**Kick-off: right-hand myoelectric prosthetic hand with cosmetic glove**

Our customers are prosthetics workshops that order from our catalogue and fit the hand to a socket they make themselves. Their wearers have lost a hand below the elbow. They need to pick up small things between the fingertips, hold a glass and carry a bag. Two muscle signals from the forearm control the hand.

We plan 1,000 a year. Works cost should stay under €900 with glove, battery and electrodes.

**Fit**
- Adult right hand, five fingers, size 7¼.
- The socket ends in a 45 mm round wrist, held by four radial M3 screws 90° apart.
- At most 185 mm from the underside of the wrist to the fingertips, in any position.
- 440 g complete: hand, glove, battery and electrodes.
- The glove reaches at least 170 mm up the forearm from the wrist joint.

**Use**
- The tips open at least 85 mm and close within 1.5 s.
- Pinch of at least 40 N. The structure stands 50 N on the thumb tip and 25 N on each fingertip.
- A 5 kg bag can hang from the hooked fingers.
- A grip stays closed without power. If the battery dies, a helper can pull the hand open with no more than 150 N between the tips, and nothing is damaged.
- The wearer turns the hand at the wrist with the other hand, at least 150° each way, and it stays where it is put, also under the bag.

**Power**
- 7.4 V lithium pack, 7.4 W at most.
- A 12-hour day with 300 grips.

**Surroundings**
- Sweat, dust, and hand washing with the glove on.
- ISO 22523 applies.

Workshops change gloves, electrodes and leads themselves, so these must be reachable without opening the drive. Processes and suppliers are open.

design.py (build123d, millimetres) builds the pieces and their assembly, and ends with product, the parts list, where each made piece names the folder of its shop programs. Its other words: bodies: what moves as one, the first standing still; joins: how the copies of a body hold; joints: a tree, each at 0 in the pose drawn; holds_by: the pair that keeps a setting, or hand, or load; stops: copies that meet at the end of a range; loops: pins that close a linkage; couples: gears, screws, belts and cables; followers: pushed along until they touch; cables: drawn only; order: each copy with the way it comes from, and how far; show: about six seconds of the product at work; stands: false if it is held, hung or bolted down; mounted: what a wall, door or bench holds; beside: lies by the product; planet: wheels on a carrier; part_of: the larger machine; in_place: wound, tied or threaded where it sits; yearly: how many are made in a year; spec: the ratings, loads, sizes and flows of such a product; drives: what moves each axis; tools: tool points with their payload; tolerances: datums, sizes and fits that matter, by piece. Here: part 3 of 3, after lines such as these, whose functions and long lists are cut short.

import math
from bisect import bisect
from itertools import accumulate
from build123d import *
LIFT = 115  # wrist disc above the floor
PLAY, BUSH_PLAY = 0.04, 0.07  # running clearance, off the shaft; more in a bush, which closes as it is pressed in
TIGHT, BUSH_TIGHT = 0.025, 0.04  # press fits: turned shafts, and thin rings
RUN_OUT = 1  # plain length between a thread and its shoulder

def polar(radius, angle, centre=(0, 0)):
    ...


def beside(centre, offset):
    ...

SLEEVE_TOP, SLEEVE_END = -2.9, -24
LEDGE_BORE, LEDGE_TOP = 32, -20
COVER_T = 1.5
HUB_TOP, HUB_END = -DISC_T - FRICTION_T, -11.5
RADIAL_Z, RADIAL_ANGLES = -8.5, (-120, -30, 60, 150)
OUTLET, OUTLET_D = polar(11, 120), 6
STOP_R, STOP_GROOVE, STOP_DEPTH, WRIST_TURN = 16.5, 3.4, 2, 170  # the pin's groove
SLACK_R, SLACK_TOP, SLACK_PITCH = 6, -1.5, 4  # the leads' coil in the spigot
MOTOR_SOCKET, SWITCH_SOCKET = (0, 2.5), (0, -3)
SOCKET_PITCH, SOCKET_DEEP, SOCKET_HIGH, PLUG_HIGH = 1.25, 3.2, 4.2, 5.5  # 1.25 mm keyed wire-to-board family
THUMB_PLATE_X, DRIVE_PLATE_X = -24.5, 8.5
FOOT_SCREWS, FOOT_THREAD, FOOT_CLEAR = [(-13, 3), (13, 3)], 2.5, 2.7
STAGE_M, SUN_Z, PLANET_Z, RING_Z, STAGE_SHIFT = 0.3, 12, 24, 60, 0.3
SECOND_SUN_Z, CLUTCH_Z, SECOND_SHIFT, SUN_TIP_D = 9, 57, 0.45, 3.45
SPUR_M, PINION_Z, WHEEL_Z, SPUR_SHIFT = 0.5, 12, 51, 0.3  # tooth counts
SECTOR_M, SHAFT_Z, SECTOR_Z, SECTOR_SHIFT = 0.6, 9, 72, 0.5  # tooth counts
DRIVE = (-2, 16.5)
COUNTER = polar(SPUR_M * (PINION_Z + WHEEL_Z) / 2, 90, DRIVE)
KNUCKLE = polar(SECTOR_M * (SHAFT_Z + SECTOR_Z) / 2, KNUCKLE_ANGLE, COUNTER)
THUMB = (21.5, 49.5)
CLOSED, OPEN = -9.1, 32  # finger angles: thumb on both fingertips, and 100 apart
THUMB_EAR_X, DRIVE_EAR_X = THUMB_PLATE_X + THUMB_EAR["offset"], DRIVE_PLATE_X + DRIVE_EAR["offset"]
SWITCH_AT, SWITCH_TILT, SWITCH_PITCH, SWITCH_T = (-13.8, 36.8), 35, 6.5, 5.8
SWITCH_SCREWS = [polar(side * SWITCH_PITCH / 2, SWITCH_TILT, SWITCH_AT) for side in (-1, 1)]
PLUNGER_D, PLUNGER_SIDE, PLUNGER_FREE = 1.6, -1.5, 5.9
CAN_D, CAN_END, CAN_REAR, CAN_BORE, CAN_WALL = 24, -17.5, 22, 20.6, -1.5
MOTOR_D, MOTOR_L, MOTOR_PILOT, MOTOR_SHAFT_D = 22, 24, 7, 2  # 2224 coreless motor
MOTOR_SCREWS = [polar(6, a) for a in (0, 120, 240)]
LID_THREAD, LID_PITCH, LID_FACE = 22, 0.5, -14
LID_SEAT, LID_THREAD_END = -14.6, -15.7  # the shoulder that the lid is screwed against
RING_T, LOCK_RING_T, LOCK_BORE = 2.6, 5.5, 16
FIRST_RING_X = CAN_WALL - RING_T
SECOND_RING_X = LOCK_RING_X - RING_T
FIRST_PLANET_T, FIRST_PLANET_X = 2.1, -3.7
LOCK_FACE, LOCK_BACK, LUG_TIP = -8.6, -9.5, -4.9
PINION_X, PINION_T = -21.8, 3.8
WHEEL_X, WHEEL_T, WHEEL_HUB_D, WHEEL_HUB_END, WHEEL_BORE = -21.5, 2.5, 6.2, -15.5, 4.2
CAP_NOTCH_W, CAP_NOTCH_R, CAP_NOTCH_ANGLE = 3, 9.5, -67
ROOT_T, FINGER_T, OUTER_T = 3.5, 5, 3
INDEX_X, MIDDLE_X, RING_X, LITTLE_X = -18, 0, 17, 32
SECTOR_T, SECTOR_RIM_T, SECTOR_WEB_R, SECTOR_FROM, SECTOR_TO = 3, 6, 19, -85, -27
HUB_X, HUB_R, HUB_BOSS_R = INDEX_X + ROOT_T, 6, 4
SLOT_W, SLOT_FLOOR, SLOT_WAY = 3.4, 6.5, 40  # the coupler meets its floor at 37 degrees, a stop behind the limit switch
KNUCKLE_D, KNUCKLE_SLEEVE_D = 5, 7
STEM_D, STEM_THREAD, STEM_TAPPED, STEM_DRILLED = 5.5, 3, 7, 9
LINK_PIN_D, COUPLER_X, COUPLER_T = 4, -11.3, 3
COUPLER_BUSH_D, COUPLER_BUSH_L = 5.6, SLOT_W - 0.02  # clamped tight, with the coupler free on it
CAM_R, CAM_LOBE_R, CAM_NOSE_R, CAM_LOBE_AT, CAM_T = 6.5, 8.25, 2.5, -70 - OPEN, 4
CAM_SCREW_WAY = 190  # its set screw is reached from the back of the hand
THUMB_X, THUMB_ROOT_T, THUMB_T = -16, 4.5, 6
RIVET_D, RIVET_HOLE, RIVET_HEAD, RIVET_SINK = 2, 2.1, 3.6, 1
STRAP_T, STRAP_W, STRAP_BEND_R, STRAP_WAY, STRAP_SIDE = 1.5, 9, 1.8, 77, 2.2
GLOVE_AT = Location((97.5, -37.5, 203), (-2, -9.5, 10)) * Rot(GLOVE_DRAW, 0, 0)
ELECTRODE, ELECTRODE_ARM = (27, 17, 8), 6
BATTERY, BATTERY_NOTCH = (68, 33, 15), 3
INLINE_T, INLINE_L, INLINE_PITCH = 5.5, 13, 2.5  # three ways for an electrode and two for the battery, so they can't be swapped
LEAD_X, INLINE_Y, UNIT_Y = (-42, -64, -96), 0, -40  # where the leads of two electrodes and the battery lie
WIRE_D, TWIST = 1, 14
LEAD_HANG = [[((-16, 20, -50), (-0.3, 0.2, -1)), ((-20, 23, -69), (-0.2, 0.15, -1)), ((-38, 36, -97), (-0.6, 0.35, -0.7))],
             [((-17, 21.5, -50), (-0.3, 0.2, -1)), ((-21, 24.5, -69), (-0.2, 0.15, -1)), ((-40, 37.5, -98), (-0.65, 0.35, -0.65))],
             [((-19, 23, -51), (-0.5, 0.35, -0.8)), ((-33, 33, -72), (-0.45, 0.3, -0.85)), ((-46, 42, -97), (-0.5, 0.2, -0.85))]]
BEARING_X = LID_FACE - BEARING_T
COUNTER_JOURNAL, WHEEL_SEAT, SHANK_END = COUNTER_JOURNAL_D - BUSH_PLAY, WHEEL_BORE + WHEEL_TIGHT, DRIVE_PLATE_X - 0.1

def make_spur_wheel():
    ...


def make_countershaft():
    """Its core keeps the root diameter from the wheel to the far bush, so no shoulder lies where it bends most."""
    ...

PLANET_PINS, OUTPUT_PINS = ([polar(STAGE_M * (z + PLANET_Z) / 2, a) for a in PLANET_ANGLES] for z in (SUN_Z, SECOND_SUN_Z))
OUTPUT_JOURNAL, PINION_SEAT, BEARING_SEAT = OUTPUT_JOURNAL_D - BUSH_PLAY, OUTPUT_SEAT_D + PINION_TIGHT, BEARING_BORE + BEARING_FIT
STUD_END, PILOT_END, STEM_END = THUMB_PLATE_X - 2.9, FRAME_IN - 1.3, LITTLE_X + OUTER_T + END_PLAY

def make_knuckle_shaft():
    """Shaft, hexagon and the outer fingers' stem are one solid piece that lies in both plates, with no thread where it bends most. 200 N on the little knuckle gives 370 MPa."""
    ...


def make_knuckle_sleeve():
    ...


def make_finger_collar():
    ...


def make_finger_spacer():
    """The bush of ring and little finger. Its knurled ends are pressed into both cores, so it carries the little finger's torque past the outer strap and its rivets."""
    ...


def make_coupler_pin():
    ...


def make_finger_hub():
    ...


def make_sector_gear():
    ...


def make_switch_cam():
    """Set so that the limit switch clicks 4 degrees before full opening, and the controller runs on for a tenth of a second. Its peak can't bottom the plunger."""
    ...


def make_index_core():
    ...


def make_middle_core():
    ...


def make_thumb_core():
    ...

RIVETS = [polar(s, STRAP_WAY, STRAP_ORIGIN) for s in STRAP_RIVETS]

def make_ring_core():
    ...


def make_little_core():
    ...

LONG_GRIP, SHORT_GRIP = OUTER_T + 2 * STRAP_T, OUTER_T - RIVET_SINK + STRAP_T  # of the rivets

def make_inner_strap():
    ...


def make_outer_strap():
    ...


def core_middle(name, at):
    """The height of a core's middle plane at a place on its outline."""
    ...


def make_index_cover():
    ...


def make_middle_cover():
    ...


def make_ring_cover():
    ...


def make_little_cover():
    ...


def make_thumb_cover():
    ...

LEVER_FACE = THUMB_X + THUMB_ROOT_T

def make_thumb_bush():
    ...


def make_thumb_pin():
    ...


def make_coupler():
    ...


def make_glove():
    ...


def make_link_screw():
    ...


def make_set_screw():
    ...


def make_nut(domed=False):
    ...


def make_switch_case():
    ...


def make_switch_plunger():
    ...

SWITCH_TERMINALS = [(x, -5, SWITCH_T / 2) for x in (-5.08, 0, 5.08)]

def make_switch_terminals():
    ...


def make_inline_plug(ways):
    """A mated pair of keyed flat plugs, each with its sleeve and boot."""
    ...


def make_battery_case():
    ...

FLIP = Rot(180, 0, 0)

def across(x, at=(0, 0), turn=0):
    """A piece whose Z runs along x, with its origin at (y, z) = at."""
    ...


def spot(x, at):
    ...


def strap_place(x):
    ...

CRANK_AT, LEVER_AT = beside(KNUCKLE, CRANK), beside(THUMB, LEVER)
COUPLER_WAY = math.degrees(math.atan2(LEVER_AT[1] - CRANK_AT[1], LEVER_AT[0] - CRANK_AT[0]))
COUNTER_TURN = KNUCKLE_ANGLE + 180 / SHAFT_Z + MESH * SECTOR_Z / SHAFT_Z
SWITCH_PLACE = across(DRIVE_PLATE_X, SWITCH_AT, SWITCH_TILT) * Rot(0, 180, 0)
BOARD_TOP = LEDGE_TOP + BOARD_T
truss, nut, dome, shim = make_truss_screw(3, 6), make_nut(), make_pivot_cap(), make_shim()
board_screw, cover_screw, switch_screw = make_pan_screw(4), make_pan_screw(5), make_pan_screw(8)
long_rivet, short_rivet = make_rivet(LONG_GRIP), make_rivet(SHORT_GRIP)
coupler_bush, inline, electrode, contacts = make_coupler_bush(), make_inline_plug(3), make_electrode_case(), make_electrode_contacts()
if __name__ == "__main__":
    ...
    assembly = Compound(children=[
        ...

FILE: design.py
        across(0, COUNTER, 270 + 180 / WHEEL_Z) * make_spur_wheel(),  # Spur wheel-1
        across(0, COUNTER, COUNTER_TURN) * make_countershaft(),  # Countershaft-1
        SWITCH_PLACE * make_switch_case(),  # Limit switch-1
        SWITCH_PLACE * make_switch_plunger(),  # Switch plunger-1
        SWITCH_PLACE * make_switch_terminals(),  # Switch terminals-1
        *[across(DRIVE_PLATE_X - SWITCH_T, p) * FLIP * switch_screw for p in SWITCH_SCREWS],  # Switch screw
        across(0, KNUCKLE) * make_knuckle_shaft(),  # Knuckle shaft-1
        across(STEM_END, KNUCKLE) * truss,  # Truss screw-7
        *[across(x, p) * FLIP * nut for x, p in ((THUMB_PLATE_X, KNUCKLE), (THUMB_EAR_X, THUMB))],  # Nut
        *[across(x, p) * FLIP * dome for x, p in ((THUMB_PLATE_X, KNUCKLE), (THUMB_EAR_X, THUMB))],  # Pivot cap
        across(0, KNUCKLE) * make_knuckle_sleeve(),  # Knuckle sleeve-1
        across(INDEX_X, KNUCKLE) * make_index_core(),  # Index core-1
        across(HUB_X, KNUCKLE) * make_finger_hub(),  # Finger hub-1
        across(MIDDLE_X - SECTOR_RIM_T, KNUCKLE) * make_sector_gear(),  # Sector gear-1
        across(MIDDLE_X, KNUCKLE) * make_middle_core(),  # Middle core-1
        across(MIDDLE_X + ROOT_T, KNUCKLE) * make_switch_cam(),  # Switch cam-1
        across(MIDDLE_X + ROOT_T + CAM_T / 2, KNUCKLE, CAM_SCREW_WAY) * Pos((KNUCKLE_SLEEVE_D - PLAY) / 2 + 3, 0, 0) * Rot(0, 90, 0) * make_set_screw(),  # Set screw-1
        across(0, CRANK_AT) * make_coupler_pin(),  # Coupler pin-1
        across(INDEX_X, CRANK_AT) * FLIP * make_nut(domed=True),  # Dome nut-1
        across(MIDDLE_X + ROOT_T + STRAP_T, CRANK_AT) * nut,  # Nut-3
        across(0, KNUCKLE) * make_finger_collar(),  # Finger collar-1
        across(RING_X, KNUCKLE) * make_ring_core(),  # Ring core-1
        across(0, KNUCKLE) * make_finger_spacer(),  # Finger spacer-1
        across(LITTLE_X, KNUCKLE) * make_little_core(),  # Little core-1
        strap_place(MIDDLE_X + ROOT_T) * make_inner_strap(),  # Inner strap-1
        strap_place(RING_X + OUTER_T) * make_outer_strap(),  # Outer strap-1
        *[across(RING_X + OUTER_T + STRAP_T, beside(KNUCKLE, p)) * long_rivet for p in RIVETS],  # Long rivet
        *[across(LITTLE_X + OUTER_T - RIVET_SINK, beside(KNUCKLE, p)) * short_rivet for p in RIVETS],  # Short rivet
        across(INDEX_X, KNUCKLE) * make_index_cover(),  # Index cover-1
        across(MIDDLE_X, KNUCKLE) * make_middle_cover(),  # Middle cover-1
        across(RING_X, KNUCKLE) * make_ring_cover(),  # Ring cover-1
        across(LITTLE_X, KNUCKLE) * make_little_cover(),  # Little cover-1
        across(THUMB_X, THUMB) * make_thumb_core(),  # Thumb core-1
        across(THUMB_X, THUMB) * make_thumb_cover(),  # Thumb cover-1
        across(0, THUMB) * make_thumb_bush(),  # Thumb bush-1
        across(0, THUMB, 110) * make_thumb_pin(),  # Thumb pin-1
        across(COUPLER_X, CRANK_AT, COUPLER_WAY) * make_coupler(),  # Coupler-1
        *[across(LEVER_FACE, p) * coupler_bush for p in (CRANK_AT, LEVER_AT)],  # Coupler bush
        across(LEVER_FACE + COUPLER_BUSH_L, LEVER_AT) * make_link_screw(),  # Link screw-1
        GLOVE_AT * make_glove(),  # Glove-1
        *[Location((x, INLINE_Y, INLINE_T / 2), (90, 0, 0)) * inline for x in LEAD_X[:2]],  # Inline plug
        Location((LEAD_X[2], INLINE_Y, INLINE_T / 2), (90, 0, 0)) * make_inline_plug(2),  # Battery plug-1
        *[Location((x, UNIT_Y - ELECTRODE[0] / 2, 0), (0, 0, 90)) * electrode for x in LEAD_X[:2]],  # Electrode
        *[Location((x, UNIT_Y - ELECTRODE[0] / 2, 0), (0, 0, 90)) * contacts for x in LEAD_X[:2]],  # Electrode contacts
        Location((LEAD_X[2], UNIT_Y - BATTERY[0] / 2, 0), (0, 0, 90)) * make_battery_case(),  # Battery-1
    ])

# ---- Product

X, Z, LEFT, FRONT, DOWN = [1, 0, 0], [0, 0, 1], [-1, 0, 0], [0, -1, 0], [0, 0, -1]
ALU, STAINLESS, GEAR_STEEL = "aluminium 6061-T6", "stainless steel 303", "alloy steel 42CrMo4"
SATIN, BLACK, SOFT = "satin aluminium", "blackened steel", "clear"


def made(material, finish, *names, **words):
    return {name: {"folder": name.lower().replace(" ", "_").replace("-", "_"), "material": material, "finish": finish, **words} for name in names}


def thread(male, d, low, high, at=(0, 0), pitch=None):
    return {"male": male, "d": d, "pitch": pitch or {2: 0.4, 2.5: 0.45, 3: 0.5, 4: 0.7}[d], "from": [*at, low], "to": [*at, high]}


def bought(name, material, finish, grams, **words):
    return {"bought": name, "material": material, "finish": finish, "grams": grams, **words}


def copies(name, *numbers):
    return [f"{name}-{k}" for k in numbers]


def one(*names):
    return [f"{name}-1" for name in names]


def hinge(name, on, at, **words):
    return {"name": name, "type": "hinge", "on": on, "moves": name, "at": at, "axis": X, **words}


def put(names, way, travel, **words):
    return {"put": [names] if isinstance(names, str) else names, "from": way, "travel": travel, **words}


def on_hand(body, point, way):
    return [body, [point[0], point[1], point[2] + LIFT], list(way)]


def slack_loop(angles, socket, pin, side):
    """Nearly two turns round the spigot's bore and down to a plug. They take up the wrist's turn, and let the sleeve come 60 off, so that fingers reach the plugs."""
    fall = SLACK_PITCH / (2 * math.pi * SLACK_R)
    loop = [on_hand("palm" if a - angles[0] < 360 else "socket", (*polar(SLACK_R + side * WIRE_D * 0.55, a), SLACK_TOP - SLACK_PITCH * (a - angles[0]) / 360), (*polar(1, a + 90), -fall)) for a in angles]
    return [*loop, on_hand("socket", (socket[0] + pin * SOCKET_PITCH, socket[1], BOARD_TOP + PLUG_HIGH), DOWN)]


def motor_lead(side):
    """From the motor's rear, out of the cap's notch, through the drive-side plate and down the spigot."""
    at = lambda radius: polar(side * 0.55, CAP_NOTCH_ANGLE + 90, polar(radius, CAP_NOTCH_ANGLE, DRIVE))
    out, rear = (0, *polar(1, CAP_NOTCH_ANGLE)), MOTOR_L + 0.6
    return {"d": WIRE_D, "finish": "#d9762b plastic", "through": [
        on_hand("palm", (rear, *at(6)), out), on_hand("palm", (rear, *at(11.3)), out), on_hand("palm", (rear - 3.7, *at(15)), (-1, 0, 0)),
        on_hand("palm", (DRIVE_PLATE_X - 1, *at(15)), (-1, 0, 0)), *slack_loop(range(90, 721, 45), MOTOR_SOCKET, side / 2, side)]}


def switch_leads():
    """Two wires from the switch's common and middle terminals, in a white sleeve over the back of the can, and on through the spigot."""
    over = lambda shift: [on_hand("palm", (x + shift, *polar(CAN_D / 2 + 1.9, angle, DRIVE)), (-0.12, *polar(1, angle + 90))) for x, angle in ((5.4, 140), (4.5, 175), (3.2, 215), (2.5, 240))]
    terminal = lambda k: ["palm", list((SWITCH_PLACE * Pos(SWITCH_TERMINALS[k])).position), [0, -0.7, -0.7]]
    wires = [[terminal(k), *over(side * 0.5), *slack_loop(range(315, 901, 45), SWITCH_SOCKET, k - 1, side)] for k, side in ((0, 1), (1, -1))]
    return [{"d": d, "finish": "white plastic", "through": way} for d, way in ((3.6, over(0)), *((0.8, wire) for wire in wires))]


def lead_way(k):
    """From the board through the grommet and down to an inline plug."""
    # Under the board each lead's cores fan out to their pads
    at = polar(1, 30 + 120 * k, OUTLET)
    through = [((*at, LEDGE_TOP), DOWN), ((*at, SLEEVE_END - COVER_T - 2), DOWN), *LEAD_HANG[k]]
    return [*(on_hand("socket", *p) for p in through), ["socket", [LEAD_X[k], INLINE_Y + INLINE_L, INLINE_T / 2], FRONT]]


def tail_way(x, end, height=INLINE_T / 2):
    return [["socket", [x, y, z], FRONT] for y, z in ((INLINE_Y - INLINE_L, INLINE_T / 2), (end, height))]


def electrode_leads(k):
    return [{"d": 1.6, "finish": "grey plastic", "through": way} for way in (lead_way(k), tail_way(LEAD_X[k], UNIT_Y + ELECTRODE_ARM))]


def battery_leads(side):
    """One wire of the twisted pair, and its tail from the plug to the battery."""
    way = lead_way(2)
    middle = Edge.make_spline([p for _, p, _ in way], [Vector(t).normalized() for *_, t in way])
    count, twisted = 4 * round(middle.length / TWIST), []
    for k in range(count + 1):
        ahead = middle % (k / count)
        out = ahead.cross(Vector(1, 0, 0)).normalized().rotate(Axis((0, 0, 0), ahead), 90 * k) * side * WIRE_D * 0.55
        twisted.append(["socket", list(middle @ (k / count) + out), list(ahead + ahead.cross(out) * (2 * math.pi / TWIST))])
    return [{"d": WIRE_D, "finish": "grey plastic", "through": way} for way in (twisted, tail_way(LEAD_X[2] + side * WIRE_D * 0.55, UNIT_Y - BATTERY_NOTCH, BATTERY[2] - BATTERY_NOTCH / 2))]


MOTOR = "coreless brushed DC motor 2224, 7.4 V, 8200 rpm, 5 mN m, stall 21 mN m, shaft 2 x 3.7"
BEARING = "ball bearing MR84ZZ 4 x 8 x 3"
SWITCH = "subminiature microswitch 12.8 x 6.5 x 5.8, 1 A 125 V, PCB"
ELECTRODE_UNIT = "myoelectrode with amplifier and gain trimmer, 5 V, 27 x 17"
STAGES = (("first", "lock", "Ring gear-1", RING_Z, FIRST_PLANET_X, PLANET_PINS), ("second", "output", "Clutch ring-1", CLUTCH_Z, SECOND_RING_X, OUTPUT_PINS))
PLUNGER_WAY = [0, *polar(1, SWITCH_TILT - 90)]
PADS = {"Index": (INDEX_X, (44, 63.3)), "Middle": (MIDDLE_X, (44, 63.3)), "Ring": (RING_X, (39, 62)), "Little": (LITTLE_X, (32, 54.2))}
FINGER_TIPS = {name: spot(x + core_middle(name.lower(), at), beside(KNUCKLE, at)) for name, (x, at) in PADS.items()}
THUMB_PAD = (31.5, 53)
THUMB_TIP = spot(THUMB_X + core_middle("thumb", THUMB_PAD), beside(THUMB, THUMB_PAD))

product = {
    "name": "Myoelectric prosthetic hand with cosmetic glove",
    "yearly": 1000,
    "pieces": {
        **made(ALU, SATIN, "Wrist hub", "Wrist sleeve", "Bottom cover", "Wrist disc", "Index core", "Middle core", "Ring core", "Little core", "Thumb core", "Finger collar"),
        **made("stainless steel 301 quarter-hard", "stainless steel", "Thumb-side plate", "Drive-side plate"),

        **made(ALU, SATIN, "Drive can", threads=[thread(False, LID_THREAD, CAN_END, LID_THREAD_END + 0.1, pitch=LID_PITCH)]),
        **made(ALU, SATIN, "Can lid", threads=[thread(True, LID_THREAD, CAN_END, LID_THREAD_END, pitch=LID_PITCH)]),
        **made(ALU, "black paint", "Finger hub", "Switch cam"),
        **made("phenolic laminate", "brown plastic", "Friction washer"),
        **made("FR4", "green plastic", "Controller board"),
        **made("phosphor bronze", "bronze", "Output bush", "Countershaft bush", "Coupler bush", "Second planet"),
        **made("phosphor bronze", "nickel", "Knuckle sleeve", "Finger spacer"),
        **made("brass C360", "brass", "Motor pinion", "Thumb bush"),
        **made("acetal (POM)", "white plastic", "First planet", "Wrist bush"),
        **made(GEAR_STEEL, "steel", "Ring gear", "Second sun", "First carrier", "Lock cam", "Output carrier"),
        **made("case-hardening steel 16MnCr5", BLACK, "Output pinion", "Spur wheel", "Countershaft", "Sector gear"),
        **made("case-hardening steel 16MnCr5", "steel", "Clutch ring"),
        **made("bearing steel 100Cr6", "steel", "Lock ring"),
        **made("spring steel", "steel", "Lock spring", flexible=True),
        **made("stainless spring steel 301", "stainless steel", "Clutch shim"),
        **made("steel C45", BLACK, "Coupler"),
        **made(STAINLESS, "stainless steel", "Coupler pin", "Thumb pin"),
        **made(GEAR_STEEL, "nickel", "Knuckle shaft", threads=[thread(True, 3, STUD_END, PILOT_END - RUN_OUT), thread(False, STEM_THREAD, STEM_END, STEM_END - STEM_TAPPED)]),
        **made("stainless steel 420", "stainless steel", "Inner strap", "Outer strap"),
        **made("ABS", "#a9a58c plastic", "Drive cap"),
        **made("rubber EPDM", "#92928e rubber", "Pivot cap"),
        **made("TPU", SOFT, "Index cover", "Middle cover", "Ring cover", "Little cover", "Thumb cover"),
        **made("silicone", "#a87858 rubber", "Glove"),
        "Truss screw": bought("truss head screw JIS B1111 M3x6, A2", "stainless steel", "stainless steel", 0.55, threads=[thread(True, 3, 0, -6)]),
        "Flange screw": bought("countersunk screw ISO 7046 M2x5, A2", "stainless steel", "stainless steel", 0.13, threads=[thread(True, 2, -1.2, -5)]),
        "Motor screw": bought("countersunk screw ISO 7046 M2x4, A2", "stainless steel", "stainless steel", 0.11, threads=[thread(True, 2, -1.2, -4)]),
        "Foot screw": bought("truss head screw JIS B1111 M2.5x5, A2", "stainless steel", "stainless steel", 0.33, threads=[thread(True, FOOT_THREAD, 0, -5)]),
        "Link screw": {"bought": "ISO7380 M4x8", "finish": "stainless steel"},
        "Set screw": {"bought": "ISO4026 M2x3", "finish": "stainless steel"},
        "Board screw": {"bought": "ISO7045 M2x4", "finish": "stainless steel"},
        "Cover screw": {"bought": "ISO7045 M2x5", "finish": "stainless steel"},
        "Switch screw": {"bought": "ISO7045 M2x8", "finish": "stainless steel"},
        "Nut": {"bought": "ISO4032 M3", "finish": "stainless steel"},
        "Dome nut": {"bought": "DIN1587 M3", "finish": "stainless steel"},
        "Long rivet": {"bought": f"RIVET 2x{LONG_GRIP:g}", "material": "copper", "finish": "copper"},
        "Short rivet": {"bought": f"RIVET 2x{SHORT_GRIP:g}", "material": "copper", "finish": "copper"},
        "Stop pin": {"bought": "ISO2338 3x8"},
        "Planet pin": {"bought": "ISO2338 2x4"},
        "Seat dowel": {"bought": "ISO2338 2x6"},
        "Foot dowel": {"bought": "ISO2338 2x5"},
        "Bearing inner ring": bought(BEARING, "bearing steel 100Cr6", "steel", 0.15),
        "Bearing outer ring": bought(BEARING, "bearing steel 100Cr6", "steel", 0.45),
        "Shim": bought("shim ring 20 x 28 x 0.5, steel, DIN 988", "steel strip, cold rolled", "steel", 1.18),
        "Wave washer": bought("nested wave spring 20 x 28, three waves, two turns of 0.6, free height 2.4, 500 N at 1.7", "spring steel", "bright steel", 2.8, flexible=True),
        "Clutch spring": bought("nested wave spring 17.7 x 20.5, three waves, four turns of 0.2, free height 2.8, 42 N at 1.5", "spring steel", "bright steel", 0.53, flexible=True),
        "Circlip": bought("shaft circlip DIN 471 20 x 1.2, groove 19 x 1.3", "spring steel", "blackened spring steel", 1.3, flexible=True),
        "Grommet": bought("strain-relief grommet moulded onto the three leads, for a 6 mm hole, 1.5 mm panel", "rubber", "#d0d0cc rubber", 0.23, flexible=True),
        "Lead sleeve": bought("silicone grommet for a 3.2 mm hole, 2.3 bore, 2.5 mm panel", "silicone", "white rubber", 0.03),
        "Motor": bought(MOTOR, "steel", "nickel", 45, threads=[thread(False, 2, 0, 3.5, p) for p in MOTOR_SCREWS]),
        "Motor shaft": bought(MOTOR, "steel", "steel", 0.7),
        "Limit switch": bought(SWITCH, "pbt", "black plastic", 0.45),
        "Switch plunger": bought(SWITCH, "pbt", "white plastic", 0.01),
        "Switch terminals": bought(SWITCH, "brass", "silver-plated", 0.07),
        "Motor socket": bought("keyed board socket 1.25 mm, 2 ways, 2.5 A", "PA6", "white plastic", 0.1),
        "Motor plug": bought("keyed crimp plug 1.25 mm, 2 ways, 2.5 A", "PA6", "white plastic", 0.05),
        "Switch socket": bought("keyed board socket 1.25 mm, 3 ways, 1 A", "PA6", "white plastic", 0.1),
        "Switch plug": bought("keyed crimp plug 1.25 mm, 3 ways, 1 A", "PA6", "white plastic", 0.05),
        "Inline plug": bought("keyed inline plug and socket 2.5 mm, 3 ways, 1 A", "PA6", "white plastic", 1),
        "Battery plug": bought("keyed inline plug and socket 2.5 mm, 2 ways, 3 A", "PA6", "white plastic", 0.7),
        "Electrode": bought(ELECTRODE_UNIT, "ABS", "#c08a58 plastic", 5),
        "Electrode contacts": bought(ELECTRODE_UNIT, "stainless steel", "stainless steel", 1),
        "Battery": bought("lithium battery pack 7.4 V 800 mAh 2.8 A in its case, with off switch, protection and thermistor", "ABS", "#c99572 plastic", 55),
    },
    "bodies": {
        "socket": one("Wrist hub", "Wrist bush"),
        "palm": [*one("Wrist disc", "Stop pin", "Friction washer", "Circlip", "Thumb-side plate", "Drive-side plate", "Output bush", "Lead sleeve", "Drive can", "Drive cap", "Motor", "Lock ring", "Can lid",
                      "Seat dowel", "Ring gear", "Clutch ring", "Clutch spring", "Clutch shim", "Bearing outer ring", "Limit switch", "Switch terminals", "Knuckle shaft", "Thumb pin"),
                 *copies("Truss screw", 5, 6, 7), *copies("Flange screw", 1, 2, 3, 4), *copies("Motor screw", 1, 2, 3),
                 *(c for name in ("Foot screw", "Foot dowel", "Countershaft bush", "Switch screw", "Nut", "Pivot cap") for c in copies(name, 1, 2))],
        "fingers": [*one("Knuckle sleeve", "Index core", "Finger hub", "Sector gear", "Middle core", "Switch cam", "Set screw", "Coupler bush", "Coupler pin", "Dome nut", "Finger collar", "Ring core", "Finger spacer", "Little core",
                         "Inner strap", "Outer strap", "Index cover", "Middle cover", "Ring cover", "Little cover"), "Nut-3", *copies("Long rivet", 1, 2), *copies("Short rivet", 1, 2)],
        "thumb": [*one("Thumb core", "Thumb cover", "Thumb bush", "Link screw"), "Coupler bush-2"],
        "coupler": one("Coupler"),
        "countershaft": one("Countershaft", "Spur wheel"),
        "output": [*one("Output carrier", "Output pinion", "Bearing inner ring"), *copies("Planet pin", 4, 5, 6)],
        # Carrier, spring and cam of the lock turn together but for a few degrees of play
        "lock": [*one("Lock cam", "Second sun", "Lock spring", "First carrier"), *copies("Planet pin", 1, 2, 3)],
        "motor": one("Motor shaft", "Motor pinion"),
        **{f"{stage} planet {k}": [f"{stage.title()} planet-{k}"] for stage, *_ in STAGES for k in (1, 2, 3)},
        "plunger": one("Switch plunger"),
    },
    # Screws, nuts and the can's lid are set with medium thread locker
    "joins": [
        *([*one(a, b), "press"] for a, b in (
            ("Wrist bush", "Wrist hub"), ("Stop pin", "Wrist disc"), ("Output bush", "Thumb-side plate"), ("Countershaft bush", "Drive-side plate"),
            ("Lock ring", "Drive can"), ("Second sun", "Lock cam"), ("Bearing outer ring", "Can lid"), ("Bearing inner ring", "Output carrier"), ("Output pinion", "Output carrier"),
            ("Spur wheel", "Countershaft"), ("Index core", "Knuckle sleeve"), ("Ring gear", "Drive can"), ("Seat dowel", "Wrist disc"),
            ("Knuckle shaft", "Drive-side plate"), ("Finger spacer", "Ring core"), ("Finger spacer", "Little core"),
            ("Thumb bush", "Thumb core"), ("Motor plug", "Motor socket"), ("Switch plug", "Switch socket"))),
        ["Countershaft bush-2", "Thumb-side plate-1", "press"],
        *([dowel, "Wrist disc-1", "press"] for dowel in copies("Foot dowel", 1, 2)),
        *([f"Pivot cap-{k}", f"Nut-{k}", "press"] for k in (1, 2)),
        *([f"Planet pin-{k}", "First carrier-1" if k < 4 else "Output carrier-1", "press"] for k in range(1, 7)),
        *([*one(f"{digit} cover", f"{digit} core"), "overmould"] for digit in ("Index", "Middle", "Ring", "Little", "Thumb")),
        [*one("Motor pinion", "Motor shaft"), "glue"],  # retaining compound, with 1.6 MPa in it when the motor stalls
        [*one("Drive cap", "Drive can"), "glue"],  # a bead of silicone, which lets go for service
        *([socket, "Controller board-1", "solder"] for socket in one("Motor socket", "Switch socket")),
    ],
    # Smooth press fits that carry torque are held closer than usual, so that the loosest pair still grips
    "tolerances": {name: {"features": [{"at": at, "size": band}]} for name, at, band in (
        ("Countershaft", [WHEEL_SEAT / 2, 0, WHEEL_X + WHEEL_T / 2], "h5"),
        ("Spur wheel", [0, 0, WHEEL_X + WHEEL_T / 2], "H5"),
        ("Output carrier", [PINION_SEAT / 2, 0, PINION_X + PINION_T / 2], "h5"),
        ("Output pinion", [0, 0, PINION_X + PINION_T / 2], "H5"),
        ("Ring gear", [(CAN_BORE + BUSH_TIGHT) / 2, 0, RING_T / 2], "h6"),
        ("Drive can", [CAN_BORE / 2, 0, FIRST_RING_X], "H6"),
        ("Knuckle sleeve", [(KNUCKLE_SLEEVE_D + TIGHT) / 2, 0, INDEX_X + ROOT_T / 2], "h6"))},
    "joints": [
        {"name": "wrist", "type": "hinge", "on": "socket", "moves": "palm", "at": [0, 0, LIFT + HUB_TOP], "axis": Z, "range": [-WRIST_TURN, WRIST_TURN], "holds_by": one("Friction washer", "Wrist hub")},
        hinge("fingers", "palm", spot(HUB_X, KNUCKLE), range=[CLOSED, OPEN]),
        hinge("thumb", "palm", spot(THUMB_X, THUMB)),
        hinge("coupler", "fingers", spot(COUPLER_X, CRANK_AT)),
        hinge("countershaft", "palm", spot(DRIVE_PLATE_X, COUNTER)),
        hinge("output", "palm", spot(BEARING_X, DRIVE)),
        hinge("lock", "palm", spot(LOCK_FACE, DRIVE)),
        hinge("motor", "palm", spot(0, DRIVE)),
        *(hinge(f"{stage} planet {k}", carrier, spot(x, beside(DRIVE, p))) for stage, carrier, *_, x, pins in STAGES for k, p in enumerate(pins, 1)),
        {"name": "plunger", "type": "slide", "on": "palm", "moves": "plunger", "at": list((SWITCH_PLACE * Pos(PLUNGER_SIDE, PLUNGER_FREE, SWITCH_T / 2)).position), "axis": PLUNGER_WAY, "range": [0, 0.7]},
    ],
    "stops": [{"joint": "wrist", "at": side * WRIST_TURN, "between": one("Stop pin", "Wrist hub")} for side in (-1, 1)],
    "loops": [{"between": ["coupler", "thumb"], "at": spot(COUPLER_X, LEVER_AT), "axis": X}],
    "couples": [
        {"follows": "countershaft", "drive": "fingers", "ratio": -SECTOR_Z / SHAFT_Z, "between": one("Countershaft", "Sector gear")},
        {"follows": "output", "drive": "countershaft", "ratio": -WHEEL_Z / PINION_Z, "between": one("Output pinion", "Spur wheel")},
        *({"follows": f"{stage} planet {k}", "drive": carrier, "ratio": -teeth / PLANET_Z, "between": [f"{stage.title()} planet-{k}", ring], "planet": True}
          for stage, carrier, ring, teeth, *_ in STAGES for k in (1, 2, 3)),
        {"follows": "lock", "drive": "output", "ratio": 1 + CLUTCH_Z / SECOND_SUN_Z, "between": one("Second sun", "Second planet"), "planet": True},
        {"follows": "motor", "drive": "lock", "ratio": 1 + RING_Z / SUN_Z, "between": one("Motor pinion", "First planet"), "planet": True},
    ],
    "followers": [{"joint": "plunger", "between": one("Switch plunger", "Switch cam"), "toward": -1}],
    # The motor's 5 mN m x 1496, at 60% efficiency, gives 4.5 N m; the bridge's 1 A limit gives 7.5 N m, and half of it opens the hand.
    # 8200 rpm gives 33 degrees a second without load. The brake is the spring lock, and the safety clutch lies between it and the fingers.
    "drives": [{"joint": "fingers", "by": one("Motor", "Motor shaft"), "rated": 4.5, "peak": 7.5, "speed": 33, "brake": True}],
    "tools": [{"on": "Index cover-1", "at": FINGER_TIPS["Index"], "payload_kg": 5}],
    # One rail: the battery's 7.4 V, 2.8 A at most, through its off switch (the stop, which cuts all), the twisted pair and a 1.25 A fuse.
    # Motor: H-bridge on that rail, limited to 1 A by its shunt and to 6.9 W by lowering its voltage, through the orange pair. The spring lock needs no current.
    # 5 V, 50 mA from the board's regulator: microcontroller, both electrodes (grey three-core leads, one analogue input each)
    # and the opening limit switch (two wires in the white sleeve, one input). A further input reads the battery's voltage.
    "cables": [motor_lead(-1), motor_lead(1), *switch_leads(), *electrode_leads(0), *electrode_leads(1), *battery_leads(-1), *battery_leads(1)],
    "order": [
        {"group": "drive", "steps": [
            {"put": one("Drive can")},
            {"group": "motor", "steps": [{"put": one("Motor", "Motor shaft")}, put("Motor pinion-1", LEFT, 6)]},
            put("@motor", X, 30),
            put(copies("Motor screw", 1, 2, 3), LEFT, 25),
            put("Ring gear-1", LEFT, 20),
            put(copies("First planet", 1, 2, 3), LEFT, 20),
            put("Lock ring-1", LEFT, 20),
            {"group": "lock", "steps": [
                {"put": one("First carrier")},
                put(copies("Planet pin", 1, 2, 3), X, 6),
                # On the bench the spring is wound down on a mandrel and let into the claw. That keeps it at 16.1, which the lock ring's chamfer takes
                put("Lock spring-1", LEFT, 8),
                {"group": "lock cam", "steps": [{"put": one("Lock cam")}, put("Second sun-1", LEFT, 8)]},
                put("@lock cam", LEFT, 8)]},
            put("@lock", LEFT, 20),
            put("Clutch ring-1", LEFT, 15),
            put(copies("Second planet", 1, 2, 3), LEFT, 15),
            put("Clutch shim-1", LEFT, 15),
            put("Clutch spring-1", LEFT, 15),
            # Pressed outside the can, with the carrier's face on an anvil. A hollow punch reaches the bearing's inner ring through the lid
            {"group": "output", "steps": [
                {"put": one("Output carrier")},
                put(copies("Planet pin", 4, 5, 6), X, 6),
                {"group": "lid", "steps": [{"put": one("Can lid")}, put(one("Bearing outer ring", "Bearing inner ring"), X, 8)]},
                put("@lid", LEFT, 15),
                put("Output pinion-1", LEFT, 10)]},
            put("@output", LEFT, 15)]},
        {"group": "drive side", "steps": [
            {"put": one("Drive-side plate")},
            put(one("Countershaft bush", "Lead sleeve"), LEFT, 5),
            put("@drive", X, 40),
            put(copies("Flange screw", 1, 2, 3, 4), X, 15),
            put("Drive cap-1", X, 12),
            put(one("Limit switch", "Switch plunger", "Switch terminals"), LEFT, 30),
            put(copies("Switch screw", 1, 2), LEFT, 12),
            put("Knuckle shaft-1", X, 45)]},
        {"group": "thumb", "steps": [
            {"put": one("Thumb core")},
            {"put": one("Thumb cover"), "in_place": "poured"},
            put("Thumb bush-1", X, 8),
            {"group": "coupler", "steps": [{"put": one("Coupler")}, put(copies("Coupler bush", 1, 2), X, 5)]},
            put("@coupler", X, 10),
            put("Link screw-1", X, 12)]},
        *({"group": digit.lower(), "steps": [{"put": one(f"{digit} core")}, {"put": one(f"{digit} cover"), "in_place": "poured"}]} for digit in ("Index", "Middle", "Ring", "Little")),
        {"group": "pinch", "steps": [
            {"put": one("Knuckle sleeve")},
            put("@index", X, 30),
            put("Finger hub-1", X, 30),
            put("Sector gear-1", X, 20),
            put("@middle", X, 15),
            put("Switch cam-1", X, 8),
            put("Set screw-1", [0, *polar(1, CAM_SCREW_WAY)], 5),
            put("@thumb", [0, *polar(1, SLOT_WAY - 25)], 20),
            put("Coupler pin-1", LEFT, 35),
            put("Dome nut-1", LEFT, 8)]},
        {"group": "outer fingers", "steps": [
            {"put": ["@ring"]},
            put("Inner strap-1", LEFT, 10),
            put("Outer strap-1", X, 10),
            put(copies("Long rivet", 1, 2), X, 6),
            put("Finger spacer-1", X, 10),
            put("@little", X, 10),  # pins through the rivet holes clock it as it is pressed on
            put(copies("Short rivet", 1, 2), X, 6)]},
        {"put": one("Wrist disc")},
        put("Stop pin-1", DOWN, 15),
        put("Seat dowel-1", LEFT, 8),
        put("@drive side", Z, 20),
        put(copies("Foot dowel", 1, 2), X, 20),
        put(copies("Foot screw", 1, 2), X, 20),
        put("@pinch", LEFT, 45),
        {"group": "countershaft", "steps": [{"put": one("Countershaft")}, put("Spur wheel-1", LEFT, 20)]},
        put("@countershaft", LEFT, 40),
        {"group": "thumb side", "steps": [{"put": one("Thumb-side plate")}, put(["Output bush-1", "Countershaft bush-2"], LEFT, 5)]},
        put("@thumb side", LEFT, 15),
        put("Thumb pin-1", X, 25),
        put([*copies("Truss screw", 5, 6), *copies("Nut", 1, 2)], LEFT, 10),
        put(copies("Pivot cap", 1, 2), LEFT, 8),
        put("Finger collar-1", X, 25),
        put("@outer fingers", X, 35),
        {"put": ["Nut-3"], "path": [[3.6, 0, 0], [0, 20, 0]]},
        put("Truss screw-7", X, 10),
        {"group": "hub", "steps": [{"put": one("Wrist hub")}, put("Wrist bush-1", Z, 8)]},
        *(put(name, DOWN, 15) for name in ("Friction washer-1", "@hub", "Shim-1", "Wave washer-1", "Shim-2", "Circlip-1")),
        {"group": "sleeve", "steps": [
            {"put": one("Wrist sleeve")},
            {"group": "board", "steps": [{"put": one("Controller board")}, put(one("Motor socket", "Switch socket"), Z, 8)]},
            put("@board", Z, 25),
            put(copies("Board screw", 1, 2), Z, 25),
            {"group": "cover", "steps": [{"put": one("Bottom cover")}, put("Grommet-1", DOWN, 6)]},
            put("@cover", DOWN, 8),
            put(copies("Cover screw", 1, 2, 3, 4), DOWN, 8),
            put(one("Motor plug", "Switch plug"), Z, 15)]},
        put("@sleeve", DOWN, 20),
        *(put(f"Truss screw-{k}", [*polar(1, a), 0], 10) for k, a in enumerate(RADIAL_ANGLES, 1)),
        put([*copies("Inline plug", 1, 2), *one("Battery plug", "Battery")], Z, 20),
        *(put([f"Electrode-{k}", f"Electrode contacts-{k}"], Z, 20) for k in (1, 2)),
        put("Glove-1", X, 100),
    ],
    "show": [{"move": {"fingers": OPEN}, "seconds": 1}, {"move": {"fingers": CLOSED}, "seconds": 1.2}, {"move": {"wrist": 100}, "seconds": 1.3},
             {"move": {"fingers": OPEN}, "seconds": 1.2}, {"move": {"fingers": 0, "wrist": 0}, "seconds": 1.4}],
    "stands": False,
    "mounted": one("Wrist sleeve"),
    "beside": one("Glove"),
    "part_of": "forearm prosthesis",
    "spec": {"grams": 440, "volts": 7.4, "watts": 7.4, "run_hours": 12,
             "work": [{"drive": "fingers", "by": "motor", "out": "thumb", "travel": 41, "newtons": 2800, "rated": 7500}],
             "loads": [*({"on": f"{name} cover-1", "newtons": 25, "way": [0, -0.6, 0.8], "at": at} for name, at in FINGER_TIPS.items()),
                       {"on": "Thumb cover-1", "newtons": 50, "way": [0, 1, 0], "at": THUMB_TIP}]},
}
